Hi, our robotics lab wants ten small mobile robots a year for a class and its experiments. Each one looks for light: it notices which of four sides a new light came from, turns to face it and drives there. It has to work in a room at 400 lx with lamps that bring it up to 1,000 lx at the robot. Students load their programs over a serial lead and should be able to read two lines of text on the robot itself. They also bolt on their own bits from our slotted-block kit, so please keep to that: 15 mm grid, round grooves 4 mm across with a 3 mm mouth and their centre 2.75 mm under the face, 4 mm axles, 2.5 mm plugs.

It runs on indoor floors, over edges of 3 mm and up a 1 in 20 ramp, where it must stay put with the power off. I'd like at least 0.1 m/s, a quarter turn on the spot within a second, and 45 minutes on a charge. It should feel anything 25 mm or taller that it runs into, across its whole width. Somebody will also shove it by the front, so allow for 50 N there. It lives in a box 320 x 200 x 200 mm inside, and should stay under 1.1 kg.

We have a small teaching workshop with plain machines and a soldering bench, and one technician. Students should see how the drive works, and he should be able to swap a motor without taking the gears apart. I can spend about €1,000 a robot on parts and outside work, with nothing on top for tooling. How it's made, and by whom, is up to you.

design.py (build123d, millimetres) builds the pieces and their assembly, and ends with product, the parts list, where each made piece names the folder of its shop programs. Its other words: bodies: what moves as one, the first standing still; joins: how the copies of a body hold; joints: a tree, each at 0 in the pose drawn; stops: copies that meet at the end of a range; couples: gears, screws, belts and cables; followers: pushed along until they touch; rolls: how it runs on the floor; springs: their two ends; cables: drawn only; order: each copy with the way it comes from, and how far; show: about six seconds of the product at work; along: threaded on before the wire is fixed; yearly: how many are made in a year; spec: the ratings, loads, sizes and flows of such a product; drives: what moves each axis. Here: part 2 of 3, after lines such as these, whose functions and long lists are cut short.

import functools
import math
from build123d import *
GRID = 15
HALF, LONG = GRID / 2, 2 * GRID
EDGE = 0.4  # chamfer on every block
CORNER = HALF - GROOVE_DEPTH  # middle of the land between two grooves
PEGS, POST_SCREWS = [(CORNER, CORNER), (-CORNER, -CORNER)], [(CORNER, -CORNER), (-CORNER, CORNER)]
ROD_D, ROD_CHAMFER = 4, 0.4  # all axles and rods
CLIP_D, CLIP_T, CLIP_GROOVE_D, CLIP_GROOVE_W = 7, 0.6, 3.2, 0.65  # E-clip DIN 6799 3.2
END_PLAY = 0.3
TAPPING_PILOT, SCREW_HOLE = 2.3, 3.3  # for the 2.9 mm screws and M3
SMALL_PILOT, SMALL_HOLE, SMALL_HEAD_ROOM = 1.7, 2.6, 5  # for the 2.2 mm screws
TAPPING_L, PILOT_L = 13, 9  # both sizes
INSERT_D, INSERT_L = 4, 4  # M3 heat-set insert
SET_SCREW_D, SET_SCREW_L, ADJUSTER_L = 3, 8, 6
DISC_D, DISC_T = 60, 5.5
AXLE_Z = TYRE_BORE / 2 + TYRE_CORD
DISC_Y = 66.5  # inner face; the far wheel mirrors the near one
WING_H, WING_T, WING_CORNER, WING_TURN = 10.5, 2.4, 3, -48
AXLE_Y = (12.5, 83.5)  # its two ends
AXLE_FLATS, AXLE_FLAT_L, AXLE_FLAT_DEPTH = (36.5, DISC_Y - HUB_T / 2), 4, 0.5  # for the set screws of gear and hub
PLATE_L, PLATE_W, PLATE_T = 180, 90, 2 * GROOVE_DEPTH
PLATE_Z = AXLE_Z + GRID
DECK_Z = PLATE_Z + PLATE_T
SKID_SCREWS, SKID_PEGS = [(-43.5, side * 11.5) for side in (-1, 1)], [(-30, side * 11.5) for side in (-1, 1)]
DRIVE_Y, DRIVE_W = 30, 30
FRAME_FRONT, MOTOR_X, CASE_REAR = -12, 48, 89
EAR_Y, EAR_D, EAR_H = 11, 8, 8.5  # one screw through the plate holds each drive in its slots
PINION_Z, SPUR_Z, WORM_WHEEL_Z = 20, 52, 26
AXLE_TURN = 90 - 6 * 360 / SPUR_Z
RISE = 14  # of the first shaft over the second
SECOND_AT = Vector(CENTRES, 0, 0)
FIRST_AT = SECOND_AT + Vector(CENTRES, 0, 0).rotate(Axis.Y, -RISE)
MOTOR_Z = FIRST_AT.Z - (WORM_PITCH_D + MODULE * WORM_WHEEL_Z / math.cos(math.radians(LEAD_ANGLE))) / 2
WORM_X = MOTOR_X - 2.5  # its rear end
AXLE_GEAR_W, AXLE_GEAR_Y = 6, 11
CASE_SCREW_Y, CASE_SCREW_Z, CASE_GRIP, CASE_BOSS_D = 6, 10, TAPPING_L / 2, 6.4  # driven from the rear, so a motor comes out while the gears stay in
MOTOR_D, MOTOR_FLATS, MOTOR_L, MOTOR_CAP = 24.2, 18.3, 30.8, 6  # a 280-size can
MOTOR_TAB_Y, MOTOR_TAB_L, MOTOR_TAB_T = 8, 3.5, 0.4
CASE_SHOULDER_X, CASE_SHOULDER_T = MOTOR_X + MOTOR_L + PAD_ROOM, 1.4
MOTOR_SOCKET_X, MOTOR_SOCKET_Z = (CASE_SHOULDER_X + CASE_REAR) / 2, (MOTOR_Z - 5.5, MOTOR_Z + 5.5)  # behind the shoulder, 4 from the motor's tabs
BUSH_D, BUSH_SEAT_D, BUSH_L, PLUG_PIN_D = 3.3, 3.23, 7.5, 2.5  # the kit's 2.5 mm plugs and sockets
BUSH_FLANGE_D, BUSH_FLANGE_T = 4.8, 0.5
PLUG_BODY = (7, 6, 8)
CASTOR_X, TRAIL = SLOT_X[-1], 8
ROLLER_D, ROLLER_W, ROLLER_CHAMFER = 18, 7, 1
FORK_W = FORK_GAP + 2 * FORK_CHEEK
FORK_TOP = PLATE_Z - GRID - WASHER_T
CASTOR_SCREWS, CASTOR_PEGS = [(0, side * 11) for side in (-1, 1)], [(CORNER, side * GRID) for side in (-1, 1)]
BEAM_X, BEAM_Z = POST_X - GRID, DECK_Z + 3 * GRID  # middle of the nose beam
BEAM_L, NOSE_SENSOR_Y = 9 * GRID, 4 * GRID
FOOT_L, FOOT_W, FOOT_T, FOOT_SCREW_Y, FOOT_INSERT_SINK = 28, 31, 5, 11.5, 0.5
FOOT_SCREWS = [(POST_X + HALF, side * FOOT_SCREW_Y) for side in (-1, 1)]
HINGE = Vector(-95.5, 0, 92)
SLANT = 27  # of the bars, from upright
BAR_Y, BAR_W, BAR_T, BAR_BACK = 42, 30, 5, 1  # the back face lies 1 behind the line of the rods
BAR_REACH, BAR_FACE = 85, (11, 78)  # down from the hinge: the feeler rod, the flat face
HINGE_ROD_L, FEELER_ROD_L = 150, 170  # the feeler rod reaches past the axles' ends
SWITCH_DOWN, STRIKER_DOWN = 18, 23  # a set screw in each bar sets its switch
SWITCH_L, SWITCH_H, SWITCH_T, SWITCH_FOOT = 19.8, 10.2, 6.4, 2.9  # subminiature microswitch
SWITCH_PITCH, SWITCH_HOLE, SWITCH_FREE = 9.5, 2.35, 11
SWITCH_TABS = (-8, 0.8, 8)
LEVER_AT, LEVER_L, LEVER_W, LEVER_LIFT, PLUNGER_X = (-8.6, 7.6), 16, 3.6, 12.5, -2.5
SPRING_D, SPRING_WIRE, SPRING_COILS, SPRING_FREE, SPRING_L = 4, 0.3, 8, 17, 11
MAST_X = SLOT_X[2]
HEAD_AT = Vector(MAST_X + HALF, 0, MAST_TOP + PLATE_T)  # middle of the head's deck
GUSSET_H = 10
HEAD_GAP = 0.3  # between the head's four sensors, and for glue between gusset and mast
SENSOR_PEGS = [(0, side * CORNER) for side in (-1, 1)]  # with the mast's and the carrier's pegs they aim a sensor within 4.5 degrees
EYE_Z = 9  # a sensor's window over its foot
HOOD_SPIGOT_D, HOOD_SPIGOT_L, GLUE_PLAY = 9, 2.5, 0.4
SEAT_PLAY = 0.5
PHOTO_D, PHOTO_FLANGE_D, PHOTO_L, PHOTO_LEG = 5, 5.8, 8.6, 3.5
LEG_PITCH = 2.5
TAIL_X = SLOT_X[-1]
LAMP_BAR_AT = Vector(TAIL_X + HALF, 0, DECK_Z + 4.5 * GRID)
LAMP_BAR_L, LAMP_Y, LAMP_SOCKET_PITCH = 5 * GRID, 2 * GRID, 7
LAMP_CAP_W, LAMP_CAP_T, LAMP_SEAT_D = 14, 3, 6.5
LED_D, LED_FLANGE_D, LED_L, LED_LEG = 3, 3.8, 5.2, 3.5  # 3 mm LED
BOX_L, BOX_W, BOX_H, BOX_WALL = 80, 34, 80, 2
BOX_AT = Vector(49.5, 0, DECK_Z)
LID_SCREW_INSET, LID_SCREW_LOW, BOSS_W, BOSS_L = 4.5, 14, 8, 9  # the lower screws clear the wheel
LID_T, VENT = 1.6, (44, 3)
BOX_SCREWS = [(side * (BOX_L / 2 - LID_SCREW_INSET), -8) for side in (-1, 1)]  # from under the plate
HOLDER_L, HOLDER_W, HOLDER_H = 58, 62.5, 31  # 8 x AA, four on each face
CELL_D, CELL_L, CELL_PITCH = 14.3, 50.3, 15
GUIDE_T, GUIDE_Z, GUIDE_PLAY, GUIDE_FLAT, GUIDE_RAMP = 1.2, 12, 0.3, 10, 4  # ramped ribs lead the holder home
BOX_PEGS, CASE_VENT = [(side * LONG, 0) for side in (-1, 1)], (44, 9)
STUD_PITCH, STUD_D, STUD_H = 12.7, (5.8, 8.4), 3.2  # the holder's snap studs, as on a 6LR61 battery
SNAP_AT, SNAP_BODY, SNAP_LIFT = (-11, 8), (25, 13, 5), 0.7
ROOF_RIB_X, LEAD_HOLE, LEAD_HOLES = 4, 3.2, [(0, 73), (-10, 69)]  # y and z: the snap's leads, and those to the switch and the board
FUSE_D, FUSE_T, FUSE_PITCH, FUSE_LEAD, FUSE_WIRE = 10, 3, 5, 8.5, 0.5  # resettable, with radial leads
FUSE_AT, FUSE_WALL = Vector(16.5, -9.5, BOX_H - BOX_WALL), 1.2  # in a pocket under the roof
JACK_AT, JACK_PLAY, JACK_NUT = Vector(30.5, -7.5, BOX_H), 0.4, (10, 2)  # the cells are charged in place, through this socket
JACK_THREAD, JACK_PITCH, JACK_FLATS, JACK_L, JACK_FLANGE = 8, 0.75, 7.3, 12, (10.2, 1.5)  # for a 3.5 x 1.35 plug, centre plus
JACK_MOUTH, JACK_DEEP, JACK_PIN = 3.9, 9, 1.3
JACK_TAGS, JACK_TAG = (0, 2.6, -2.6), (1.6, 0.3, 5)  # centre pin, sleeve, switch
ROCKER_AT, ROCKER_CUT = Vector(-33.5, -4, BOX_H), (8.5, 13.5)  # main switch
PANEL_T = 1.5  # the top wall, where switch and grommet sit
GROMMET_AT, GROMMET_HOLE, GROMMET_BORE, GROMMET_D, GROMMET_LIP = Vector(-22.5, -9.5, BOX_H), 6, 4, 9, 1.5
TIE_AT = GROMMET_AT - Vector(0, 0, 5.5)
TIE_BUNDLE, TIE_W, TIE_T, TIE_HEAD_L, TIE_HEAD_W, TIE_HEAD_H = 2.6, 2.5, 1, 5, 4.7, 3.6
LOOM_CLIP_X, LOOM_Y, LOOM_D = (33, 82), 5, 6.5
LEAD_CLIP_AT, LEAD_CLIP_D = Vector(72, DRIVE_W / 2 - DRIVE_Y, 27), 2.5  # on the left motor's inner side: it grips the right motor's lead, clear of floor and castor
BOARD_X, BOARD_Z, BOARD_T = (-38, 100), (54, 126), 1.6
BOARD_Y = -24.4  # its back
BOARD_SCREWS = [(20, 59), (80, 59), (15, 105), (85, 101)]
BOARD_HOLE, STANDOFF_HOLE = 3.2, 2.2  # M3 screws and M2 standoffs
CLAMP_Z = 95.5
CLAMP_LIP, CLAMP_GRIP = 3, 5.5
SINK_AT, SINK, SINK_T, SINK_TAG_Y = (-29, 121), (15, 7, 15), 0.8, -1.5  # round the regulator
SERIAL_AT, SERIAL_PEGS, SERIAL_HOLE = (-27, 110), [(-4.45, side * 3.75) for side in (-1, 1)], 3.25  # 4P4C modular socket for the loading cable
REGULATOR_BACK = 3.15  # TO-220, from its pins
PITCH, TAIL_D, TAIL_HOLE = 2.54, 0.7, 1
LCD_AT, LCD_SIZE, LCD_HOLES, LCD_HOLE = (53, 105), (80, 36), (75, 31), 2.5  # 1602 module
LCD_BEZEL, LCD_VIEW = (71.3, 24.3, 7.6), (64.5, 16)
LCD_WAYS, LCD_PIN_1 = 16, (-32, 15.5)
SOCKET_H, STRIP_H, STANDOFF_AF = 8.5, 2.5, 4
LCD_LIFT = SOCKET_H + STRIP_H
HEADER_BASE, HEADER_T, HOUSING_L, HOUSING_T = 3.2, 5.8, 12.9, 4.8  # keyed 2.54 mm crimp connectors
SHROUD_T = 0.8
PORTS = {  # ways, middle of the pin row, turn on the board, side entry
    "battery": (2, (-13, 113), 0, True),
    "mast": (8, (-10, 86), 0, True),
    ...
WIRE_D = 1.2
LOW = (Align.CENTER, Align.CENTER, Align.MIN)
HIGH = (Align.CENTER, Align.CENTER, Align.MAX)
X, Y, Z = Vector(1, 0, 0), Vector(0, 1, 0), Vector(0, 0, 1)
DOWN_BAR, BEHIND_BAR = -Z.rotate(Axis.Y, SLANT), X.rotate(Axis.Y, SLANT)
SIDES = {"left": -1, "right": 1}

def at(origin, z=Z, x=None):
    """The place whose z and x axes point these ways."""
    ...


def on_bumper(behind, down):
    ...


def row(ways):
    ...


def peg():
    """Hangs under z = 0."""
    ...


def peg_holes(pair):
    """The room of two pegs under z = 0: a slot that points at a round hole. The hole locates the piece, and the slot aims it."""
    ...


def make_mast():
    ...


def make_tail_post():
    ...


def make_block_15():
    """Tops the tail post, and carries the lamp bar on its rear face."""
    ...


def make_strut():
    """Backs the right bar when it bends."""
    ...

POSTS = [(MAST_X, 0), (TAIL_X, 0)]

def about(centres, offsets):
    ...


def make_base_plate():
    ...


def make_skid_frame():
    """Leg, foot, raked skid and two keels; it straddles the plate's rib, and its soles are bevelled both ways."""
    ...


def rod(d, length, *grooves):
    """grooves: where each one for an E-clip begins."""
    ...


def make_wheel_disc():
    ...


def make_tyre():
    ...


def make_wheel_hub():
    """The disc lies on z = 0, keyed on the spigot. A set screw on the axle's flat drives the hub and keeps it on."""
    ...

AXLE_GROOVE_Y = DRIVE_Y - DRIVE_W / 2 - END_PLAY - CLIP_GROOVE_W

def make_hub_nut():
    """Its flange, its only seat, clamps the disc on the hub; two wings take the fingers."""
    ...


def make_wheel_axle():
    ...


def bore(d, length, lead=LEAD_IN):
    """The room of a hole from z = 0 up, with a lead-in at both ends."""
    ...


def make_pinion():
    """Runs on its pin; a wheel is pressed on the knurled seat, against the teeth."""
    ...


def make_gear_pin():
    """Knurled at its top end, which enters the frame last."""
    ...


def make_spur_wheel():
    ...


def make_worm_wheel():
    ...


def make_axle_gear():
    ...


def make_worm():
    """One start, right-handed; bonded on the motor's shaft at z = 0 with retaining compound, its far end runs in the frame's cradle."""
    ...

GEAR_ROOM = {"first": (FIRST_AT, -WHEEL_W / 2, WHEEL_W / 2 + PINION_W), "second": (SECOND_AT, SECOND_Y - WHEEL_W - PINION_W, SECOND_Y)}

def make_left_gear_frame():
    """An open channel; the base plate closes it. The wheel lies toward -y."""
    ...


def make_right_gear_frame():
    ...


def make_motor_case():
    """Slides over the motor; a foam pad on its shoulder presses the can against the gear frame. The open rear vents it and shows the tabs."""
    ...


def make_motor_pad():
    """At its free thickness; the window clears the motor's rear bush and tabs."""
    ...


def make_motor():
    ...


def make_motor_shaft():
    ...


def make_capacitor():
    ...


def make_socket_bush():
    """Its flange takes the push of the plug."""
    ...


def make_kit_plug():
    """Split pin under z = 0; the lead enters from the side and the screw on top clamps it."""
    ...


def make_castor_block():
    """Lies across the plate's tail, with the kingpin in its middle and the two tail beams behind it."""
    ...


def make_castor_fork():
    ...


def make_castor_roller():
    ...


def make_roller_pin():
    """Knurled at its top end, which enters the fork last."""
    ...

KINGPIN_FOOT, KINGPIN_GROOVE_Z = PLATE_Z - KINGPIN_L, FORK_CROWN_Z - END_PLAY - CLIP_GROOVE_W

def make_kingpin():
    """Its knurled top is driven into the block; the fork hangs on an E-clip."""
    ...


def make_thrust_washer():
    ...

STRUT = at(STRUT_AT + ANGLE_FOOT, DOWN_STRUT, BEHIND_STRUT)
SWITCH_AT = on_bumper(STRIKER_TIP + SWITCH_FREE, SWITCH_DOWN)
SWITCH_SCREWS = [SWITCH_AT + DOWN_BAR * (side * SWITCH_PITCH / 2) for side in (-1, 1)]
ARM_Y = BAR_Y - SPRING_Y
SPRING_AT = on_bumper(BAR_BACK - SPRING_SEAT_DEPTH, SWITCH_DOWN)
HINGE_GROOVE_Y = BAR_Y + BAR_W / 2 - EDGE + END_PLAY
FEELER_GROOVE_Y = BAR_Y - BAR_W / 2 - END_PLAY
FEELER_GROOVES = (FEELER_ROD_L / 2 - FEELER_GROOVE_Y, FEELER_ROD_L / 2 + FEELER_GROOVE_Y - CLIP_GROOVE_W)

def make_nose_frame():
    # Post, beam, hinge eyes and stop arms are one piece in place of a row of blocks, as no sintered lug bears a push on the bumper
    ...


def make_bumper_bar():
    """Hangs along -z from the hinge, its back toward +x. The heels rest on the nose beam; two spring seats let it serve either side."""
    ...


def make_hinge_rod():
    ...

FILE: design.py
def make_feeler_rod():
    """Two E-clips between the bars keep it in."""
    return rod(ROD_D, FEELER_ROD_L, *FEELER_GROOVES)


def make_return_spring():
    with BuildPart() as spring:
        Cylinder(SPRING_D / 2, SPRING_L, align=LOW)
        Hole(SPRING_D / 2 - SPRING_WIRE)
    return spring.part


def make_switch_case():
    top = SWITCH_H - SWITCH_FOOT
    with BuildPart() as case:
        with Locations(Y * (top - SWITCH_H / 2)):
            Box(SWITCH_L, SWITCH_H, SWITCH_T, align=LOW)
        chamfer(case.edges().filter_by(Axis.Z), 0.4)
        with GridLocations(SWITCH_PITCH, 0, 2, 1):
            Hole(SWITCH_HOLE / 2)
        with Locations((PLUNGER_X, top - 1.4, SWITCH_T / 2)):
            Box(2.9, 2.8, 2.1, mode=Mode.SUBTRACT)  # the plunger's guide
        with Locations((*LEVER_AT, SWITCH_T / 2)):
            Cylinder(0.65, LEVER_W + 0.2, mode=Mode.SUBTRACT)
    return case.part


def make_switch_tabs():
    with BuildPart() as tabs:
        with Locations(*[(x, -SWITCH_FOOT - 3.2, SWITCH_T / 2) for x in SWITCH_TABS]):
            Box(0.5, 6.4, 3.2)
            with Locations(at(-Y, X)):
                Cylinder(0.8, 2, mode=Mode.SUBTRACT)
    return tabs.part


def make_switch_lever():
    foot = SWITCH_H - SWITCH_FOOT - 1
    under = LEVER_AT[1] + (PLUNGER_X - LEVER_AT[0]) * math.tan(math.radians(LEVER_LIFT)) - 0.1
    with BuildPart() as lever:
        with Locations(Location((*LEVER_AT, SWITCH_T / 2), (0, 0, LEVER_LIFT))):
            Cylinder(0.6, LEVER_W)
            Box(LEVER_L, 0.3, LEVER_W, align=(Align.MIN, Align.CENTER, Align.CENTER))
        with Locations(at((PLUNGER_X, foot, SWITCH_T / 2), Y)):
            Cylinder(1, under - foot, align=LOW)
    return lever.part


# ---- Sensors: each looks along its own +x, and its two pegs stand across it
SENSOR_JOINT = HALF / 2  # where base and hood meet
PHOTO_X = SENSOR_JOINT - HOOD_SPIGOT_L - 1
SENSOR_LEAD_X = -2.6
HEAD_SENSORS = [(way * (SENSOR_JOINT + HEAD_GAP / 2) + Z.cross(way) * (HALF + HEAD_GAP / 2), way) for way in (-X, -Y, X, Y)]  # front, left, rear, right


def make_sensor_base():
    with BuildPart() as base:
        Box(HALF, GRID, GRID, align=LOW)
        chamfer(base.edges(), EDGE)
        with Locations(at((SENSOR_JOINT, 0, EYE_Z), X)):
            Cylinder(HOOD_SPIGOT_D / 2, HOOD_SPIGOT_L, align=HIGH, mode=Mode.SUBTRACT)
            Cylinder((PHOTO_FLANGE_D + SEAT_PLAY) / 2, SENSOR_JOINT - PHOTO_X, align=HIGH, mode=Mode.SUBTRACT)
            Box(4.4, 2, HALF, align=HIGH, mode=Mode.SUBTRACT)  # for the legs
        with Locations((SENSOR_LEAD_X - 0.3, 0, EYE_Z)):
            Box(2.6, 4.4, GRID, align=LOW, mode=Mode.SUBTRACT)  # the leads leave at the top
        with Locations(at((-1.4, 0, EYE_Z + 1), Y)):
            Cylinder(PLUG_PIN_D / 2, GRID, mode=Mode.SUBTRACT)  # takes a test plug
        with Locations(*SENSOR_PEGS):
            add(peg())
    return base.part


def make_sensor_hood():
    """Shades the phototransistor; its spigot holds the flange down."""
    with BuildPart() as hood:
        with Locations(X * HALF):
            Box(HALF, GRID, GRID, align=LOW)
        chamfer(hood.edges(), EDGE)
        with Locations(at((SENSOR_JOINT - HOOD_SPIGOT_L, 0, EYE_Z), X)):
            Cylinder((HOOD_SPIGOT_D - GLUE_PLAY) / 2, HOOD_SPIGOT_L, align=LOW)
        chamfer(hood.edges().group_by(Axis.X)[0], 0.3)
        with Locations(at((SENSOR_JOINT + HALF, 0, EYE_Z), X)):
            CounterSinkHole((PHOTO_D + SEAT_PLAY) / 2, PHOTO_D / 2 + 0.6, counter_sink_angle=90)
    return hood.part


def domed(d, flange_d, length, leg):
    """A leaded lamp or phototransistor, its flange on z = 0."""
    with BuildPart() as part:
        Cylinder(d / 2, length, align=LOW)
        fillet(part.edges().sort_by(Axis.Z)[-1], d / 2 - 0.1)
        Cylinder(flange_d / 2, 1, align=LOW)
        with GridLocations(LEG_PITCH, 0, 2, 1):
            Box(0.5, 0.5, leg, align=HIGH)
    return part.part


def make_head_carrier():
    """Four pairs of peg holes, a quarter turn apart, aim the four sensors."""
    with BuildPart() as carrier:
        Box(2 * GRID, 2 * GRID, PLATE_T, align=HIGH)
        chamfer(carrier.edges(), EDGE)
        with BuildSketch(Plane.XZ):
            Polygon((HEAD_GAP, -PLATE_T), (HEAD_GAP, -PLATE_T - GUSSET_H), (3, -PLATE_T - GUSSET_H), (GRID - EDGE, -PLATE_T - 4), (GRID - EDGE, -PLATE_T), align=None)
        extrude(amount=HALF - 2, both=True)
        with Locations(*[at(spot, Z, way) for spot, way in HEAD_SENSORS]):
            add(peg_holes(SENSOR_PEGS), mode=Mode.SUBTRACT)
        with Locations((-HALF, 0, -PLATE_T)), Locations(*PEGS):
            add(peg())
    return carrier.part


LAMP_SOCKETS = [side * LAMP_Y + pole * LAMP_SOCKET_PITCH / 2 for side in (-1, 1) for pole in (-1, 1)]
LAMP_X = HALF - 3  # back of the lamp's flange
LAMP_Z, LAMP_SOCKET_X = -2.5, 2.8


def make_lamp_bar():
    """Lies behind x = 0, with a lamp and two sockets at each end."""
    with BuildPart() as bar:
        Box(HALF, LAMP_BAR_L, GRID, align=(Align.MIN, Align.CENTER, Align.CENTER))
        chamfer(bar.edges(), EDGE)
        with Locations(*[at((HALF, side * LAMP_Y, LAMP_Z), X) for side in (-1, 1)]):
            Cylinder(LAMP_SEAT_D / 2, HALF - LAMP_X, align=HIGH, mode=Mode.SUBTRACT)
            Box(LEG_PITCH + 1.2, 0.8, HALF, align=HIGH, mode=Mode.SUBTRACT)  # keys the legs
        with Locations(*[at((0, side * LAMP_Y, LAMP_Z), X) for side in (-1, 1)]):
            Box(LAMP_SOCKET_PITCH + 4, 5, LAMP_X - 0.8, align=LOW, mode=Mode.SUBTRACT)  # their links are soldered through here
        with Locations(*[at((LAMP_SOCKET_X, y, HALF), -Z) for y in LAMP_SOCKETS]):
            add(bore(BUSH_SEAT_D, HALF - LAMP_Z), mode=Mode.SUBTRACT)
        with Locations(*[(0, side * GRID, 0) for side in (-1, 1)]):  # cored out
            Box(HALF - 2, GRID - 2, GRID - 4, align=(Align.MIN, Align.CENTER, Align.CENTER), mode=Mode.SUBTRACT)
        with Locations(at((0, 0, 0), X)), Locations(*PEGS):
            add(peg())
    return bar.part


def make_lamp_cap():
    with BuildPart() as cap:
        with Locations((HALF, 0, 0)):
            Box(LAMP_CAP_T, LAMP_CAP_W, LAMP_CAP_W, align=(Align.MIN, Align.CENTER, Align.CENTER))
        chamfer(cap.edges(), EDGE)
        with Locations(at((LAMP_X + 1, 0, LAMP_Z), X)):
            Cylinder((LAMP_SEAT_D - GLUE_PLAY) / 2, HALF - LAMP_X - 1, align=LOW)
            Cylinder((LED_D + SEAT_PLAY) / 2, GRID, align=LOW, mode=Mode.SUBTRACT)
    return cap.part


# ---- Battery
LID_SCREWS = [(side * (BOX_L / 2 - LID_SCREW_INSET), z) for side in (-1, 1) for z in (LID_SCREW_LOW, BOX_H - LID_SCREW_INSET)]
HOLDER_MID = Vector(0, BOX_WALL / 2 - 0.25, BOX_WALL + HOLDER_W / 2)
CELLS = [(y * CELL_PITCH, z * (CELL_D / 2 + 0.7), 1 if (k + n) % 2 else -1) for k, y in enumerate((-1.5, -0.5, 0.5, 1.5)) for n, z in enumerate((-1, 1))]  # every other cell is turned round


def guide(holder, wall):
    """A rib between the holder and a wall, as across and y: it falls away toward the mouth."""
    back, mouth, edge = BOX_WALL - BOX_W / 2, BOX_W / 2 - 2.5, holder + GUIDE_PLAY
    return [(wall, back), (wall, mouth), (edge + GUIDE_RAMP, mouth), (edge, back + GUIDE_FLAT), (edge, back)]


def make_battery_case():
    """Open toward +y; its near wall carries the controller."""
    inner = BOX_WALL - BOX_W / 2
    with BuildPart() as case:
        Box(BOX_L, BOX_W, BOX_H, align=LOW)
        fillet(case.edges().filter_by(Axis.Y), 2)
        chamfer(case.faces().sort_by(Axis.Y)[0].edges(), EDGE)
        with Locations((0, BOX_WALL, BOX_H / 2)):
            Box(BOX_L - 2 * BOX_WALL, BOX_W, BOX_H - 2 * BOX_WALL, mode=Mode.SUBTRACT)
        with BuildSketch(*[Plane.XY.offset(HOLDER_MID.Z + way * GUIDE_Z) for way in (-1, 1)]):  # guide ribs at both sides
            Polygon(*guide(HOLDER_L / 2, BOX_L / 2 - BOX_WALL), align=None)
            mirror(about=Plane.YZ)
        extrude(amount=GUIDE_T / 2, both=True)
        with BuildSketch(Plane.YZ.offset(ROOF_RIB_X)):  # and under the roof
            Polygon(*[(y, z) for z, y in guide(BOX_WALL + HOLDER_W, BOX_H - BOX_WALL)][::-1], align=None)
            with Locations(*LEAD_HOLES):
                Circle(LEAD_HOLE / 2, mode=Mode.SUBTRACT)
        extrude(amount=GUIDE_T / 2, both=True)
        with BuildSketch(Plane.XZ.offset(BOX_W / 2)), Locations((0, HOLDER_MID.Z)), GridLocations(0, CELL_PITCH, 1, 4):  # vents, behind the board
            SlotOverall(*CASE_VENT)
        extrude(amount=-BOX_WALL, mode=Mode.SUBTRACT)
        with Locations((FUSE_AT.X, inner, FUSE_AT.Z)):  # the fuse's pocket
            room = FUSE_D + SEAT_PLAY
            Box(room + 2 * FUSE_WALL, room, FUSE_T + SEAT_PLAY + FUSE_WALL, align=(Align.CENTER, Align.MIN, Align.MAX))
            Box(room, room, FUSE_T + SEAT_PLAY, align=(Align.CENTER, Align.MIN, Align.MAX), mode=Mode.SUBTRACT)
        with BuildSketch(Plane(JACK_AT)):  # two flats keep the socket from turning
            Circle((JACK_THREAD + JACK_PLAY) / 2)
            Rectangle(2 * JACK_THREAD, JACK_FLATS + JACK_PLAY, mode=Mode.INTERSECT)
        extrude(amount=-BOX_WALL, mode=Mode.SUBTRACT)
        with Locations(*[at((x, BOX_W / 2, z), Y) for x, z in LID_SCREWS]):
            Cylinder(BOSS_W / 2, BOSS_L, align=HIGH)
            Cylinder(INSERT_D / 2, INSERT_L + 2, align=HIGH, mode=Mode.SUBTRACT)
        with Locations(*BOX_SCREWS):
            Cylinder(BOSS_W / 2, BOSS_L, align=LOW)
            Cylinder(TAPPING_PILOT / 2, BOSS_L, align=LOW, mode=Mode.SUBTRACT)
        with Locations(*[at(Vector(x, BOARD_Y, z) - BOX_AT, -Y) for x, z in BOARD_SCREWS]):
            Cylinder(BOSS_W / 2, -BOARD_Y - BOX_W / 2, align=HIGH)
            Cylinder(INSERT_D / 2, INSERT_L + 2, align=HIGH, mode=Mode.SUBTRACT)
        with Locations(ROCKER_AT):
            Box(*ROCKER_CUT, BOX_WALL, align=HIGH, mode=Mode.SUBTRACT)
        with Locations(GROMMET_AT):
            Cylinder(GROMMET_HOLE / 2, BOX_WALL, align=HIGH, mode=Mode.SUBTRACT)
        with Locations((BOX_WALL - BOX_L / 2, inner, BOX_H - PANEL_T)):
            Box(BOX_L / 3, BOX_W - BOX_WALL - BOSS_L - 1, BOX_WALL - PANEL_T, align=(Align.MIN, Align.MIN, Align.MAX), mode=Mode.SUBTRACT)
        with Locations(*BOX_PEGS):
            add(peg())
    return case.part


def make_battery_lid():
    with BuildPart() as lid:
        with BuildSketch(Plane.XZ.offset(-BOX_W / 2)):
            with Locations((0, BOX_H / 2)):
                RectangleRounded(BOX_L, BOX_H, 2)
            with Locations(*LID_SCREWS):
                Circle(SCREW_HOLE / 2, mode=Mode.SUBTRACT)
            with Locations((0, HOLDER_MID.Z)), GridLocations(0, CELL_PITCH, 1, 4):
                SlotOverall(*VENT, mode=Mode.SUBTRACT)
        extrude(amount=-LID_T)
        with Locations(*[(side * (BOX_L / 2 - BOX_WALL - 1.05), BOX_W / 2, (BOX_H + LID_SCREW_LOW - LID_SCREW_INSET) / 2) for side in (-1, 1)]):  # locating ribs
            Box(1.5, 2, BOX_H / 2, align=(Align.CENTER, Align.MAX, Align.CENTER))
    return lid.part


def make_grommet():
    """Its groove takes the wall under z = 0."""
    with BuildPart() as grommet:
        with Locations(Z * (GROMMET_LIP / 2), -Z * (PANEL_T + GROMMET_LIP / 2)):
            Cylinder(GROMMET_D / 2, GROMMET_LIP)
        fillet(grommet.edges().filter_by(GeomType.CIRCLE), 0.6)
        Cylinder(GROMMET_HOLE / 2, PANEL_T, align=HIGH)
        Cylinder(GROMMET_BORE / 2, 2 * (PANEL_T + GROMMET_LIP), mode=Mode.SUBTRACT)
    return grommet.part


def make_cable_tie():
    """Closed round the battery's two leads, along y; it takes a pull on them against the grommet or the roof rib."""
    r = TIE_BUNDLE / 2
    with BuildPart() as tie:
        with Locations((-r - TIE_T / 2, 0, -r - TIE_HEAD_H / 2)):
            Box(TIE_HEAD_L, TIE_HEAD_W, TIE_HEAD_H)
            fillet(tie.edges().filter_by(Axis.Z), TIE_HEAD_L / 5)
            fillet(tie.faces().sort_by(Axis.Z)[0].edges(), TIE_T / 3)
            Box(TIE_T * 2, TIE_W + 0.6, TIE_HEAD_H, mode=Mode.SUBTRACT)  # the slot for the tail
            Box(TIE_T, TIE_W, TIE_HEAD_H)  # the tail, cut flush
        with BuildSketch(Plane.XZ):
            Circle(r + TIE_T)
            Rectangle(r + TIE_T, r + TIE_T, align=(Align.MAX, Align.MAX))
            Circle(r, mode=Mode.SUBTRACT)
            Rectangle(r, r, align=(Align.MAX, Align.MAX), mode=Mode.SUBTRACT)
        extrude(amount=TIE_W / 2, both=True)
    return tie.part


def make_cell_holder():
    """Four cells lie along x on each face."""
    with BuildPart() as tray:
        Box(HOLDER_L, HOLDER_W, HOLDER_H)
        fillet(tray.edges().filter_by(Axis.Z), 1)
        for face in (-1, 1):
            with Locations(at(Z * (0.7 * face), Z * face, X)):
                Box(HOLDER_L - 3, HOLDER_W - 2.2, HOLDER_H, align=LOW, mode=Mode.SUBTRACT)
                with GridLocations(0, CELL_PITCH, 1, 3):
                    Box(HOLDER_L - 3, 1.2, 3, align=LOW)
                with Locations(Z * (CELL_D / 2)):
                    Box(HOLDER_L / 2, HOLDER_W, HOLDER_H, align=LOW, mode=Mode.SUBTRACT)  # room for fingers
    return tray.part


CELL_NOSE = HOLDER_L / 2 - 2.2  # where a cell's cap meets its contact


def make_cell_contacts():
    with BuildPart() as contacts:
        for y, z, way in CELLS:
            with Locations(at((way * CELL_NOSE, y, z), X * way)):
                Cylinder(3, HOLDER_L / 2 - 1.5 - CELL_NOSE, align=LOW)
            with Locations(at((-way * (HOLDER_L / 2 - 1.5), y, z), X * way)):  # conical spring, pressed home
                length = HOLDER_L / 2 - 1.5 + CELL_NOSE - CELL_L + 0.04
                Cone(4.2, 2.6, length, align=LOW)
                Cone(3.7, 2.1, length, align=LOW, mode=Mode.SUBTRACT)
        for side, d in zip((-1, 1), STUD_D):
            with Locations(at((SNAP_AT[0] + side * STUD_PITCH / 2, HOLDER_W / 2, HOLDER_MID.Y - SNAP_AT[1]), Y)):
                Cylinder(d / 2, STUD_H, align=LOW)
    return contacts.part


def make_battery_snap():
    """Its two leads are moulded into the end at -x."""
    with BuildPart() as snap:
        with BuildSketch():
            SlotOverall(*SNAP_BODY[:2])
        extrude(amount=SNAP_BODY[2])
        fillet(snap.edges().group_by(Axis.Z)[-1], 1)
        for side, d in zip((-1, 1), STUD_D):
            with Locations(X * (side * STUD_PITCH / 2)):
                Cylinder(d / 2, STUD_H - SNAP_LIFT, align=LOW, mode=Mode.SUBTRACT)
    return snap.part


def make_main_fuse():
    """A disc on z = 0, its two leads along +x."""
    with BuildPart() as part:
        Cylinder(FUSE_D / 2, FUSE_T, align=LOW)
        fillet(part.edges().sort_by(Axis.Z)[-1], 1)
        with Locations(*[at((0, side * FUSE_PITCH / 2, FUSE_WIRE / 2), X) for side in (-1, 1)]):
            Box(FUSE_WIRE, FUSE_WIRE, FUSE_LEAD, align=LOW)
    return part.part


def make_charge_socket():
    flange_d, flange_h = JACK_FLANGE
    with BuildPart() as body:
        Cylinder(JACK_THREAD / 2, JACK_L, align=HIGH)
        Box(JACK_THREAD, JACK_FLATS, 2 * JACK_L, mode=Mode.INTERSECT)
        Cylinder(flange_d / 2, flange_h, align=LOW)
        chamfer(body.edges().group_by(Axis.Z)[-1], 0.5)
        with Locations(Z * flange_h):
            Cylinder(JACK_MOUTH / 2, JACK_DEEP, align=HIGH, mode=Mode.SUBTRACT)
    return body.part


def make_charge_contacts():
    with BuildPart() as metal:
        with Locations(Z * (JACK_FLANGE[1] - JACK_DEEP)):
            Cylinder(JACK_PIN / 2, JACK_DEEP - 1, align=LOW)
        fillet(metal.edges().group_by(Axis.Z)[-1], 0.4)
        with Locations(*[(0, y, -JACK_L) for y in JACK_TAGS]):
            Box(*JACK_TAG, align=HIGH)
    return metal.part


def make_charge_nut():
    with BuildPart() as nut:
        with BuildSketch(Plane.XY.offset(-BOX_WALL)):
            RegularPolygon(JACK_NUT[0] / 2, 6, major_radius=False, rotation=30)
            Circle(JACK_THREAD / 2 + 0.02, mode=Mode.SUBTRACT)
        extrude(amount=-JACK_NUT[1])
    return nut.part


def make_cell():
    with BuildPart() as cell:
        Cylinder(CELL_D / 2, CELL_L - 1.2, align=LOW)
        chamfer(cell.edges().filter_by(GeomType.CIRCLE), 0.4)
        Cylinder(2.55, CELL_L, align=LOW)
    return cell.part


ROCKER_TABS, ROCKER_DEPTH, ROCKER_PIVOT, ROCKER_TILT = (0, 5), 10.5, 0.75, 11


def make_rocker_housing():
    width, length = ROCKER_CUT
    with BuildPart() as housing:
        Box(length + 1.5, width + 2, 1.5, align=LOW)
        fillet(housing.edges().filter_by(Axis.Z), 1)
        chamfer(housing.faces().sort_by(Axis.Z)[-1].edges(), 0.5)
        Box(length - 0.3, width - 0.3, ROCKER_DEPTH, align=HIGH)
        with BuildSketch(Plane.XZ):  # snap wedges
            Polygon((length / 2 - 0.2, -PANEL_T + 0.2), (length / 2 - 0.2, -6.8), (length / 2 + 0.55, -2.1), align=None)
            mirror(about=Plane.YZ)
        extrude(amount=1.9, both=True)
        with Locations(-Z * 4):
            Box(length - 2.3, width - 1.7, length, align=LOW, mode=Mode.SUBTRACT)
        with Locations(at(Z * ROCKER_PIVOT, Y)):
            Cylinder(0.65, width - 0.8, mode=Mode.SUBTRACT)
        with Locations(*[(x, 0, -ROCKER_DEPTH) for x in ROCKER_TABS]):
            Box(0.8, 2.8, 6, align=HIGH)
    return housing.part


def make_rocker():
    r = ROCKER_CUT[1] / 2 - 1.3
    tip = 1.05 + r * math.tan(math.radians(ROCKER_TILT))
    with BuildPart() as level:
        with BuildSketch(Plane.XZ):
            Circle(r)
            Polygon((0, 1.05), (-r, tip), (-r, -2), (r, -2), (r, tip), align=None, mode=Mode.INTERSECT)
        extrude(amount=ROCKER_CUT[0] / 2 - 1, both=True)
        Cylinder(0.6, ROCKER_CUT[0] - 0.9, rotation=(90, 0, 0))
    with BuildPart() as rocker:  # off
        with Locations(Location(Z * ROCKER_PIVOT, (0, -ROCKER_TILT, 0))):
            add(level.part)
    return rocker.part


def cable_clip(bundle, corner):
    with BuildPart() as clip:
        with BuildSketch(Plane.YZ):
            Rectangle(13, 1.5, align=(Align.CENTER, Align.MIN))
            with Locations((0, bundle / 2 + 1.5)):
                RectangleRounded(bundle + 2.4, bundle + 2.4, corner + 1)
                RectangleRounded(bundle, bundle, corner, mode=Mode.SUBTRACT)
            with Locations((bundle / 2 + 0.6, 3)):
                Rectangle(2, 1, mode=Mode.SUBTRACT)  # the wires slip in here
        extrude(amount=5, both=True)
    return clip.part


def make_loom_clip():
    return cable_clip(LOOM_D, 1.5)


def make_lead_clip():
    return cable_clip(LEAD_CLIP_D, 0.5)


# ---- Controller: its own x and y are the robot's x and z, and the parts stand on +z
LCD_SCREWS = [(LCD_AT[0] + sx * LCD_HOLES[0] / 2, LCD_AT[1] + sy * LCD_HOLES[1] / 2) for sx in (-1, 1) for sy in (-1, 1)]
SINK_TAGS = [(side * (SINK[0] - SINK_T) / 2, SINK_TAG_Y) for side in (-1, 1)]
LCD_ROW = (LCD_AT[0] + LCD_PIN_1[0] + (LCD_WAYS - 1) * PITCH / 2, LCD_AT[1] + LCD_PIN_1[1])


def make_controller_board():
    with BuildPart() as board:
        with BuildSketch():
            with Locations((sum(BOARD_X) / 2, sum(BOARD_Z) / 2)):
                Rectangle(BOARD_X[1] - BOARD_X[0], BOARD_Z[1] - BOARD_Z[0])
            with Locations(*BOARD_SCREWS):
                Circle(BOARD_HOLE / 2, mode=Mode.SUBTRACT)
            with Locations(*LCD_SCREWS):
                Circle(STANDOFF_HOLE / 2, mode=Mode.SUBTRACT)
            with Locations(*about([SERIAL_AT], SERIAL_PEGS)):
                Circle(SERIAL_HOLE / 2, mode=Mode.SUBTRACT)
            with Locations(*about([SINK_AT], SINK_TAGS)):
                Circle(TAIL_HOLE / 2, mode=Mode.SUBTRACT)
            for ways, spot, turn, _ in [*PORTS.values(), (LCD_WAYS, LCD_ROW, 0, False)]:
                with Locations(Location(spot, turn)):
                    with GridLocations(PITCH, 0, ways, 1):
                        Circle(TAIL_HOLE / 2, mode=Mode.SUBTRACT)
        extrude(amount=BOARD_T)
    return board.part


def make_board_clamp():
    """Steadies the board's front edge. It goes on with the board, on two pegs, and is screwed to the mast."""
    reach = -BOARD_Y - HALF
    depth = reach + BOARD_T + CLAMP_LIP
    with BuildPart() as clamp:
        Box(GRID, depth, GRID, align=(Align.CENTER, Align.MAX, Align.CENTER))
        chamfer(clamp.edges(), EDGE)
        with Locations((BOARD_X[0] - MAST_X - END_PLAY, -reach - BOARD_T / 2, 0)):
            Box(GRID, BOARD_T + END_PLAY, GRID, align=(Align.MIN, Align.CENTER, Align.CENTER), mode=Mode.SUBTRACT)
        with Locations(at((0, 0, 0), -Y)):
            with Locations(*PEGS):
                add(peg())
            with Locations(POST_SCREWS[1]):
                Cylinder(SMALL_HOLE / 2, CLAMP_GRIP, align=LOW, mode=Mode.SUBTRACT)
                with Locations(Z * CLAMP_GRIP):  # the corner is cut away for the screw's head
                    Box(GRID - 2 * CORNER, GRID - 2 * CORNER, depth, align=LOW, mode=Mode.SUBTRACT)
    return clamp.part


def make_heat_sink():
    """A channel that clips on the regulator's tab; two tags are soldered in the board."""
    width, depth, height = SINK
    with BuildPart() as sink:
        with BuildSketch() as section:
            with Locations((0, REGULATOR_BACK + SINK_T)):
                Rectangle(width, depth, align=(Align.CENTER, Align.MAX))
            fillet(section.vertices().group_by(Axis.Y)[-1], 2 * SINK_T)
            with Locations((0, REGULATOR_BACK)):
                Rectangle(width - 2 * SINK_T, depth, align=(Align.CENTER, Align.MAX), mode=Mode.SUBTRACT)
        extrude(amount=height)
        with Locations(*SINK_TAGS):
            Cylinder(TAIL_D / 2, 3, align=HIGH)
    return sink.part


def pins(ways, low, high):
    with BuildPart() as posts:
        with Locations(*[(x, 0, low) for x in row(ways)]):
            Cylinder(TAIL_D / 2, high - low, align=LOW)
    return posts.part


def header(ways, side_entry, shrouded=False):
    """A base with a keying wall and a row of pins; the tails pass through the board under z = 0.

    The wall keeps a shorter plug off, and a shroud at both ends a longer one.
    """
    room = ways * PITCH + 1
    with BuildPart() as part:
        with Locations(mating_face(side_entry)):
            with Locations(Y * (HOUSING_T - HEADER_T) / 2):
                Box(room + 2 * SHROUD_T if shrouded else ways * PITCH, HEADER_T, HEADER_BASE, align=HIGH)
                if shrouded:
                    with GridLocations(room + SHROUD_T, 0, 2, 1):
                        Box(SHROUD_T, HEADER_T, 4, align=LOW)
            with Locations(-Y * (HOUSING_T / 2)):
                Box(ways * PITCH - 2, HEADER_T - HOUSING_T, 8.5, align=(Align.CENTER, Align.MAX, Align.MIN))
            add(pins(ways, 0, 7.5))
        add(pins(ways, -3, 0))
    return part.part


def mating_face(side_entry):
    """Where a plug sits on its header."""
    return at((0, HEADER_BASE / 2, HEADER_T - HOUSING_T / 2), Y, -X) if side_entry else at((0, 0, HEADER_BASE), Z, X)


def housing(ways):
    """A crimp housing, its contacts gripping the header's pins; two ribs key it on the header's wall."""
    with BuildPart() as plug:
        Box(ways * PITCH + 0.5, HOUSING_T, HOUSING_L, align=LOW)
        chamfer(plug.edges().filter_by(Axis.Z), 0.3)
        with Locations(*[(side * (ways * PITCH / 2 - 0.45), -HOUSING_T / 2, 0) for side in (-1, 1)]):
            Box(0.8, 0.9, 6, align=(Align.CENTER, Align.MAX, Align.MIN))
        with Locations(*[(x, 0, 0) for x in row(ways)]):
            Cylinder(TAIL_D / 2, 8, align=LOW, mode=Mode.SUBTRACT)
            with Locations(Z * HOUSING_L):
                Box(1.8, 2.6, 4, align=HIGH, mode=Mode.SUBTRACT)
            with Locations((0, HOUSING_T / 2, 4)):
                Box(1, 1.2, 3.5, mode=Mode.SUBTRACT)  # the contact's latch window
    return plug.part


def make_display_socket():
    with BuildPart() as strip:
        Box(LCD_WAYS * PITCH, 2.5, SOCKET_H, align=LOW)
        with Locations(*[(x, 0, SOCKET_H) for x in row(LCD_WAYS)]):
            Cylinder(TAIL_D / 2, 6.5, align=HIGH, mode=Mode.SUBTRACT)
        add(pins(LCD_WAYS, -3, 0))
    return strip.part


def make_display_pins():
    with BuildPart() as strip:
        Box(LCD_WAYS * PITCH, 2.5, STRIP_H, align=LOW)
        add(pins(LCD_WAYS, -6, STRIP_H + 3))
    return strip.part


def make_display_board():
    with BuildPart() as board:
        Box(*LCD_SIZE, BOARD_T, align=HIGH)
        with GridLocations(*LCD_HOLES, 2, 2):
            Hole(LCD_HOLE / 2)
        with Locations(*[(LCD_PIN_1[0] + PITCH * k, LCD_PIN_1[1]) for k in range(LCD_WAYS)]):
            Hole(TAIL_HOLE / 2)
    return board.part


def make_display_chips():
    with BuildPart() as chips:
        with Locations(*[(side * 16, -2, -BOARD_T) for side in (-1, 1)]):
            Cylinder(8, 2, align=HIGH)  # drops of epoxy
        fillet(chips.edges().group_by(Axis.Z)[0], 1.5)
    return chips.part


def make_display_bezel():
    length, width, height = LCD_BEZEL
    with BuildPart() as bezel:
        Box(length, width, height, align=LOW)
        fillet(bezel.edges().filter_by(Axis.Z) + bezel.edges().group_by(Axis.Z)[-1], 0.6)
        Box(length - 1, width - 1, height - 0.5, align=LOW, mode=Mode.SUBTRACT)
        with BuildSketch(Plane.XY.offset(height)):
            RectangleRounded(*LCD_VIEW, 1)
        extrude(amount=-0.5, mode=Mode.SUBTRACT)
        with BuildSketch(Plane.XY.offset(height)):  # stiffening beads
            with GridLocations(0, (width + LCD_VIEW[1]) / 2, 1, 2):
                SlotOverall(LCD_VIEW[0] - 4, 1)
        extrude(amount=-0.25, mode=Mode.SUBTRACT)
    return bezel.part


def make_display_glass():
    length, width, height = LCD_BEZEL
    with BuildPart() as glass:
        Box(length - 1, width - 1, height - 0.5, align=LOW)
    return glass.part


def make_standoff():
    with BuildPart() as standoff:
        with BuildSketch():
            RegularPolygon(STANDOFF_AF / 2, 6, major_radius=False)
            Circle(1, mode=Mode.SUBTRACT)
        extrude(amount=LCD_LIFT)
    return standoff.part


# ---- Fasteners
def pan_screw(d, length, head_d, head_h, point=0):
    with BuildPart() as screw:
        Cylinder(head_d / 2, head_h, align=LOW)
        fillet(screw.edges().sort_by(Axis.Z)[-1], head_h / 2)
        with Locations(Z * head_h):
            Box(0.55 * head_d, 0.2 * d, head_h / 2, align=HIGH, mode=Mode.SUBTRACT)
            Box(0.2 * d, 0.55 * head_d, head_h / 2, align=HIGH, mode=Mode.SUBTRACT)
        Cylinder(d / 2, length - point, align=HIGH)
        if point:
            with Locations(-Z * length):
                Cone(d / 10, d / 2, point, align=LOW)
    return screw.part


def set_screw(d, length):
    with BuildPart() as screw:
        Cylinder(d / 2, length, align=HIGH)
        chamfer(screw.edges().sort_by(Axis.Z)[0], 0.12 * d)
        with BuildSketch():
            RegularPolygon(d / 4, 6, major_radius=False)
        extrude(amount=-2, mode=Mode.SUBTRACT)
    return screw.part


def make_clip():
    """Open toward +x."""
    with BuildPart() as clip:
        with BuildSketch():
            Circle(CLIP_D / 2)
            Circle(CLIP_GROOVE_D / 2, mode=Mode.SUBTRACT)
            Rectangle(CLIP_D, CLIP_GROOVE_D - 0.5, align=(Align.MIN, Align.CENTER), mode=Mode.SUBTRACT)
        extrude(amount=CLIP_T)
    return clip.part


def make_insert():
    with BuildPart() as insert:
        Cylinder(INSERT_D / 2, INSERT_L, align=HIGH)
        Hole(1.5)
    return insert.part


# ---- Places
def in_plane(angle):
    """A direction in the side view, turned from +x toward +z."""
    return X.rotate(Axis.Y, -angle)


def on_board(x, z, height=0, turn=0):
    """A place on the controller's front."""
    return at((x, BOARD_Y - BOARD_T - height, z), -Y, X) * Rot(0, 0, turn)


def drive_at(side):
    return Vector(0, side * DRIVE_Y, AXLE_Z)


def on_axle(side, y, turn):
    return at((0, side * y, AXLE_Z), Y * side, in_plane(turn))


def on_shaft(side, shaft, turn):
    """Where a pinion's seat, and the wheel on it, begin."""
    centre, near, far = GEAR_ROOM[shaft]
    start, way = (near, -side) if shaft == "first" else (far, side)
    return at(drive_at(side) + centre - Y * (side * start), Y * way, in_plane(turn))


def port_at(name):
    _, spot, turn, _ = PORTS[name]
    return on_board(*spot, turn=turn)


def plug_at(name):
    return port_at(name) * mating_face(PORTS[name][3])


SENSORS = [at(HEAD_AT + spot, Z, way) for spot, way in HEAD_SENSORS] + [at((BEAM_X, k * NOSE_SENSOR_Y, BEAM_Z + HALF), Z, -X) for k in (-1, 0, 1)]
SWITCHES = [at(SWITCH_AT + Y * (side * BAR_Y - SWITCH_T / 2), Y, DOWN_BAR) for side in SIDES.values()]
MOTORS = [at(drive_at(side) + Vector(MOTOR_X, 0, MOTOR_Z), -X) for side in SIDES.values()]
MOTOR_TAB_X = MOTOR_X + MOTOR_L + MOTOR_TAB_L
MOTOR_SOCKETS = [at(drive_at(side) + Vector(MOTOR_SOCKET_X, side * DRIVE_W / 2, z), Y * side) for side in SIDES.values() for z in MOTOR_SOCKET_Z]
KIT_SOCKETS = MOTOR_SOCKETS + [at(LAMP_BAR_AT + Vector(LAMP_SOCKET_X, y, HALF), Z, X) for y in LAMP_SOCKETS]
KIT_PLUGS = [socket * Pos(Z * BUSH_FLANGE_T) for socket in KIT_SOCKETS]
LAMPS = [at(LAMP_BAR_AT + Vector(LAMP_X, side * LAMP_Y, LAMP_Z), X) for side in SIDES.values()]
FEELER_AT = on_bumper(0, BAR_REACH)
CELL_HOLDER = at(BOX_AT + HOLDER_MID, -Y, X)
SNAP = Pos(BOX_AT + Vector(*SNAP_AT, BOX_WALL + HOLDER_W + SNAP_LIFT))
MAIN_FUSE = at(BOX_AT + FUSE_AT, -Z, Y)
JACK = Pos(BOX_AT + JACK_AT)
TIES = [at(BOX_AT + TIE_AT, -Y, -X), at(BOX_AT + Vector(ROOF_RIB_X + (GUIDE_T + TIE_HEAD_W) / 2, *LEAD_HOLES[0]), Z, Y)]
LEAD_CLIP = at(LEAD_CLIP_AT, Y, -X)  # its slit looks up
CLAMP = Pos(MAST_X, -HALF, CLAMP_Z)
MAIN_SWITCH = at(BOX_AT + ROCKER_AT, Z, Y)
DISPLAY = on_board(*LCD_AT, LCD_LIFT + BOARD_T)
SENSOR_PORTS = ("mast", "bumper", "nose")

ROLLER_AT = Vector(CASTOR_X + TRAIL, 0, ROLLER_D / 2)

if __name__ == "__main__":
    disc, tyre, hub, nut, axle = make_wheel_disc(), make_tyre(), make_wheel_hub(), make_hub_nut(), make_wheel_axle()
    pinion, spur_wheel, worm_wheel, axle_gear, worm = make_pinion(), make_spur_wheel(), make_worm_wheel(), make_axle_gear(), make_worm()
    motor_case, motor, motor_shaft, capacitor, motor_pad = make_motor_case(), make_motor(), make_motor_shaft(), make_capacitor(), make_motor_pad()
    bar, spring, clip = make_bumper_bar(), make_return_spring(), make_clip()
    switch_case, switch_tabs, switch_lever = make_switch_case(), make_switch_tabs(), make_switch_lever()
    sensor_base, sensor_hood, lamp_cap = make_sensor_base(), make_sensor_hood(), make_lamp_cap()
    phototransistor, lamp = domed(PHOTO_D, PHOTO_FLANGE_D, PHOTO_L, PHOTO_LEG), domed(LED_D, LED_FLANGE_D, LED_L, LED_LEG)
    bush, kit_plug, cell, standoff, insert = make_socket_bush(), make_kit_plug(), make_cell(), make_standoff(), make_insert()
    side_header, plug, loom_clip, tie = header(8, True), housing(8), make_loom_clip(), make_cable_tie()
    gear_pin, grub, adjuster = make_gear_pin(), set_screw(SET_SCREW_D, SET_SCREW_L), set_screw(SET_SCREW_D, ADJUSTER_L)
    case_screw, small_screw = pan_screw(2.9, TAPPING_L, 5.5, 2.4, 2.3), pan_screw(2.2, TAPPING_L, 4.2, 1.8, 1.8)
    board_screw, nose_screw, display_screw = pan_screw(3, 6, 5.6, 2.4), pan_screw(3, 10, 5.6, 2.4), pan_screw(2, 5, 4, 1.6)
    sides = SIDES.values()
    assembly = Compound(children=[
        Pos(Z * DECK_Z) * make_base_plate(),  # Base plate-1
        Pos(MAST_X, 0, DECK_Z) * make_mast(),  # Mast-1
        Pos(TAIL_X, 0, DECK_Z) * make_tail_post(),  # Tail post-1
        *[at((x, y, PLATE_Z), -Z) * small_screw for x, y in about(POSTS, POST_SCREWS)],  # Post screw
        Pos(TAIL_X, 0, LAMP_BAR_AT.Z - HALF) * make_block_15(),  # Grey block 15-1
        Pos(0, 0, 0) * make_skid_frame(),  # Skid frame-1
        STRUT * make_strut(),  # Strut-1
        Pos(drive_at(-1)) * make_left_gear_frame(),  # Left gear frame-1
        Pos(drive_at(1)) * make_right_gear_frame(),  # Right gear frame-1
        *[Pos(drive_at(side)) * motor_case for side in sides],  # Motor case
        *[place * motor for place in MOTORS],  # Motor
        *[place * motor_shaft for place in MOTORS],  # Motor shaft
        *[place * Pos(0, 0, -MOTOR_L - MOTOR_TAB_L + 0.9) * capacitor for place in MOTORS],  # Motor capacitor
        *[place * Pos(0, 0, MOTOR_X - CASE_SHOULDER_X) * motor_pad for place in MOTORS],  # Motor pad
        *[at(drive_at(side) + Vector(MOTOR_X + CASE_GRIP, k * CASE_SCREW_Y, CASE_SCREW_Z), X) * case_screw for side in sides for k in (-1, 1)],  # Case screw
        *[Pos(0, side * EAR_Y, DECK_Z) * case_screw for side in sides],  # Case screw
        *[at(drive_at(side) + Vector(WORM_X, 0, MOTOR_Z), -X, Z) * worm for side in sides],  # Worm
        *[on_shaft(side, "first", -90) * worm_wheel for side in sides],  # Worm wheel
        *[on_shaft(side, "first", RISE + 180 / PINION_Z) * pinion for side in sides],  # Pinion
        *[on_shaft(side, "second", 180 / PINION_Z) * pinion for side in sides],  # Pinion
        *[on_shaft(side, "second", RISE) * spur_wheel for side in sides],  # Spur wheel
        *[at(drive_at(side) + centre - Y * (side * DRIVE_W / 2), Y * side) * gear_pin for centre in (FIRST_AT, SECOND_AT) for side in sides],  # Gear pin
        *[on_axle(side, DRIVE_Y - AXLE_GEAR_Y, AXLE_TURN) * axle_gear for side in sides],  # Axle gear
        *[on_axle(side, y, AXLE_TURN) * at(X * (ROD_D / 2 - AXLE_FLAT_DEPTH + SET_SCREW_L), X) * grub for y in AXLE_FLATS for side in sides],  # Set screw
        *[on_axle(side, AXLE_Y[0], AXLE_TURN) * axle for side in sides],  # Wheel axle
        *[on_axle(side, AXLE_GROOVE_Y, 90) * clip for side in sides],  # E-clip
        *[on_axle(side, DISC_Y, AXLE_TURN) * hub for side in sides],  # Wheel hub
        *[on_axle(side, DISC_Y, AXLE_TURN) * disc for side in sides],  # Wheel disc
        *[on_axle(side, DISC_Y + DISC_T / 2, 0) * tyre for side in sides],  # Tyre
        *[on_axle(side, DISC_Y + DISC_T, WING_TURN) * nut for side in sides],  # Hub nut
        Pos(CASTOR_X, 0, PLATE_Z - GRID) * make_castor_block(),  # Castor block-1
        Pos(CASTOR_X, 0, 0) * make_castor_fork(),  # Castor fork-1
        Pos(CASTOR_X, 0, FORK_TOP) * make_thrust_washer(),  # Thrust washer-1
        Pos(CASTOR_X, 0, KINGPIN_FOOT) * make_kingpin(),  # Kingpin-1
        Pos(CASTOR_X, 0, KINGPIN_GROOVE_Z) * clip,  # E-clip-3
        at(ROLLER_AT - Y * (ROLLER_W / 2), Y) * make_castor_roller(),  # Castor roller-1
        at(ROLLER_AT - Y * (FORK_W / 2), Y) * make_roller_pin(),  # Roller pin-1
        Pos(0, 0, 0) * make_nose_frame(),  # Nose frame-1
        *[at((x, y, PLATE_Z + FOOT_INSERT_SINK), -Z) * insert for x, y in FOOT_SCREWS],  # Insert
        *[Pos(x, y, DECK_Z + FOOT_T) * nose_screw for x, y in FOOT_SCREWS],  # Nose screw
        at(HINGE - Y * (HINGE_ROD_L / 2), Y) * make_hinge_rod(),  # Hinge rod-1
        *[at(HINGE + Y * (side * HINGE_GROOVE_Y), Y * side) * clip for side in sides],  # E-clip
        *[Location(HINGE + Y * (side * BAR_Y), (0, SLANT, 0)) * bar for side in sides],  # Bumper bar
        *[at(on_bumper(BAR_BACK - BAR_T, STRIKER_DOWN) + Y * (side * BAR_Y), -BEHIND_BAR) * adjuster for side in sides],  # Striker
        at(FEELER_AT - Y * (FEELER_ROD_L / 2), Y) * make_feeler_rod(),  # Feeler rod-1
        *[at(FEELER_AT + Y * (side * FEELER_GROOVE_Y), -Y * side, BEHIND_BAR) * clip for side in sides],  # E-clip
        *[at(SPRING_AT + Y * (side * ARM_Y), BEHIND_BAR) * spring for side in sides],  # Return spring
        *[place * switch_case for place in SWITCHES],  # Bumper switch
        *[place * switch_tabs for place in SWITCHES],  # Switch tabs
        *[place * switch_lever for place in SWITCHES],  # Switch lever
        *[at(screw + Y * (side * (BAR_Y + SWITCH_T / 2)), Y * side) * small_screw for side in sides for screw in SWITCH_SCREWS],  # Switch screw
        Pos(HEAD_AT) * make_head_carrier(),  # Head carrier-1
        *[place * sensor_base for place in SENSORS],  # Sensor base
        *[place * sensor_hood for place in SENSORS],  # Sensor hood
        *[place * at((PHOTO_X, 0, EYE_Z), X) * phototransistor for place in SENSORS],  # Phototransistor
        Pos(LAMP_BAR_AT) * make_lamp_bar(),  # Lamp bar-1
        *[Pos(LAMP_BAR_AT + Y * (side * LAMP_Y)) * lamp_cap for side in sides],  # Lamp cap
        *[place * lamp for place in LAMPS],  # Tail lamp
        *[place * bush for place in KIT_SOCKETS],  # Socket bush
        *[place * kit_plug for place in KIT_PLUGS],  # Kit plug
        Pos(BOX_AT) * make_battery_case(),  # Battery case-1
        Pos(BOX_AT) * make_battery_lid(),  # Battery lid-1
        *[at(BOX_AT + Vector(x, y, -PLATE_T), -Z) * case_screw for x, y in BOX_SCREWS],  # Case screw
        *[Pos(x, y, DECK_Z) * case_screw for x, y in SKID_SCREWS + about([(CASTOR_X, 0)], CASTOR_SCREWS)],  # Case screw
        *[at(BOX_AT + Vector(x, BOX_W / 2, z), Y) * insert for x, z in LID_SCREWS],  # Insert
        *[at(BOX_AT + Vector(x, BOX_W / 2 + LID_T, z), Y) * board_screw for x, z in LID_SCREWS],  # Lid screw
        Pos(BOX_AT + GROMMET_AT) * make_grommet(),  # Grommet-1
        *[place * tie for place in TIES],  # Cable tie
        MAIN_FUSE * make_main_fuse(),  # Main fuse-1
        JACK * make_charge_socket(),  # Charge socket-1
        JACK * make_charge_contacts(),  # Charge contacts-1
        JACK * make_charge_nut(),  # Charge nut-1
        SNAP * make_battery_snap(),  # Battery snap-1
        CELL_HOLDER * make_cell_holder(),  # Cell holder-1
        CELL_HOLDER * make_cell_contacts(),  # Cell contacts-1
        *[CELL_HOLDER * at((way * (CELL_NOSE - CELL_L), y, z), X * way) * cell for y, z, way in CELLS],  # Cell
        MAIN_SWITCH * make_rocker_housing(),  # Main switch-1
        MAIN_SWITCH * make_rocker(),  # Main switch rocker-1
        *[Pos(x, LOOM_Y, DECK_Z + BOX_H) * loom_clip for x in LOOM_CLIP_X],  # Loom clip
        LEAD_CLIP * make_lead_clip(),  # Lead clip-1
        on_board(0, 0, -BOARD_T) * make_controller_board(),  # Controller board-1
        on_board(*SINK_AT) * make_heat_sink(),  # Heat sink-1
        CLAMP * make_board_clamp(),  # Board clamp-1
        CLAMP * at((0, 0, 0), -Y) * Pos(*POST_SCREWS[1], CLAMP_GRIP) * small_screw,  # Clamp screw-1
        *[on_board(*spot, -BOARD_T) * insert for spot in BOARD_SCREWS],  # Insert
        *[on_board(*spot) * board_screw for spot in BOARD_SCREWS],  # Board screw
        *[at(on_bumper(BAR_BACK, STRIKER_DOWN) + Y * (side * BAR_Y), BEHIND_BAR) * insert for side in sides],  # Insert
        *[port_at(name) * side_header for name in SENSOR_PORTS],  # Sensor header
        *[plug_at(name) * plug for name in SENSOR_PORTS],  # Sensor plug
        port_at("battery") * header(2, True),  # Battery header-1
        plug_at("battery") * housing(2),  # Battery plug-1
        port_at("loom") * header(4, True, shrouded=True),  # Loom header-1
        plug_at("loom") * housing(4),  # Loom plug-1
        port_at("motors") * header(6, False, shrouded=True),  # Motor header-1
        plug_at("motors") * housing(6),  # Motor plug-1
        on_board(*LCD_ROW) * make_display_socket(),  # Display socket-1
        on_board(*LCD_ROW, SOCKET_H) * make_display_pins(),  # Display pins-1
        *[on_board(*spot) * standoff for spot in LCD_SCREWS],  # Standoff
        *[on_board(*spot, -BOARD_T) * Rot(180, 0, 0) * display_screw for spot in LCD_SCREWS],  # Display screw
        *[on_board(*spot, LCD_LIFT + BOARD_T) * display_screw for spot in LCD_SCREWS],  # Display screw
        DISPLAY * make_display_board(),  # Display board-1
        DISPLAY * make_display_bezel(),  # Display bezel-1
        DISPLAY * make_display_glass(),  # Display glass-1
        DISPLAY * make_display_chips(),  # Display chips-1
    ])


# ---- Wiring
# Rails: 9.6 V, 2 A from eight AA cells, through the snap, the resettable main fuse, the main switch (the stop: it cuts the drives) and the board's fuse; 5 V, 0.2 A from its regulator.
# The charge socket lies across the cells between main fuse and switch: an outside NiMH charger gives 0.5 A.
# Left and right motor, 0.25 A with the tyre slipping: bridges U6 and U7 (DRV8871, 2 A lasting, 3.6 A peak, proof against shorts), which limit a start, stall or reversal to 0.85 A;
# each has a resettable fuse on the board (holds 0.3 A, trips at 0.6 A); port "motors" ways 1 to 4.
# Mast sensors (front, left, rear, right): inputs PE0 to PE3, port "mast". Middle and right nose sensor: PE4, PE5, port "nose". Left nose sensor: PE6, port "loom" ways 1 and 2.
# Each gives 1 mA at 1000 lx under a 3k9 pull-up: it reads 3.4 V in a room of 400 lx, and 1.1 V at 1000 lx.
# Bumper switches: inputs PA0 and PA1, port "bumper"; the feeler rod moves both bars, and either switch stops the robot.
# Tail lamps, 9 mA from 5 V through 100R: transistors Q1 and Q2, port "motors" ways 5 and 6 and port "loom" ways 3 and 4.
def wire(finish, *points):
    """One core through these points, all on the frame."""
    points = [Vector(p) for p in points]
    runs = [(b - a).normalized() for a, b in zip(points, points[1:])]
    ways = [runs[0], *[(a + b).normalized() for a, b in zip(runs, runs[1:])], runs[-1]]
    return {"d": WIRE_D, "finish": finish, "through": [["frame", [round(v, 2) for v in p], [round(v, 3) for v in way]] for p, way in zip(points, ways)]}


def strand(way, k, count):
    """The k-th of so many cores that share a way."""
    points, columns = [Vector(p) for p in way], math.ceil(math.sqrt(count))
    across, up = k % columns - (columns - 1) / 2, k // columns - (math.ceil(count / columns) - 1) / 2
    side, out = Vector(0, 1, 0.2), []
    for n, p in enumerate(points):
        along = (points[min(n + 1, len(points) - 1)] - points[max(n - 1, 0)]).normalized()
        side = (side - along * side.dot(along)).normalized()
        out.append(p + (side * across + along.cross(side) * up) * (WIRE_D + 0.1))
    return out


def spots(place, *points):
    return [(place * Pos(point)).position for point in points]


def into(port, way):
    """Straight into a way of a plug, to its contact."""
    x = row(PORTS[port][0])[way - 1] * (-1 if PORTS[port][3] else 1)
    return spots(plug_at(port), (x, 0, HOUSING_L + 1), (x, 0, HOUSING_L - 4))


def from_sensor(n, pole, upward):
    y = (pole - 0.5) * LEG_PITCH
    if upward:
        return spots(SENSORS[n], (SENSOR_LEAD_X, y, EYE_Z + 0.25), (SENSOR_LEAD_X, y, GRID + 1))
    return spots(SENSORS[n], (PHOTO_X - PHOTO_LEG, y, EYE_Z), (-HALF, y, EYE_Z))


def from_plug(n, way):
    return spots(KIT_PLUGS[n], (0, 0, PLUG_BODY[2] / 2), (way * 5, 0, PLUG_BODY[2] / 2))


def from_switch(n, pole):
    return spots(SWITCHES[n], *[(SWITCH_TABS[pole], -SWITCH_FOOT - out, SWITCH_T / 2) for out in (6.4, 8.5)])


def in_case(*points):
    return spots(Pos(BOX_AT), *points)


def through_rib(hole, k, *xs):
    """The k-th of two cores in a hole of the roof rib."""
    y, z = LEAD_HOLES[hole]
    return in_case(*[(ROOF_RIB_X + x, y, z + (0.5 - k) * (WIRE_D + 0.1)) for x in xs])


def through_lead_clip(k):
    """The k-th of the right motor's two cores, on its way to the board."""
    return spots(LEAD_CLIP, *[(x, (k - 0.5) * (WIRE_D + 0.1), 1.5 + LEAD_CLIP_D / 2) for x in (-8, -5, 5, 8)])


def from_snap(k):
    return spots(SNAP, *[(-SNAP_BODY[0] / 2 - out, 0, SNAP_BODY[2] - 1.2 - k * (WIRE_D + 0.1)) for out in (-0.3, 1.5)])
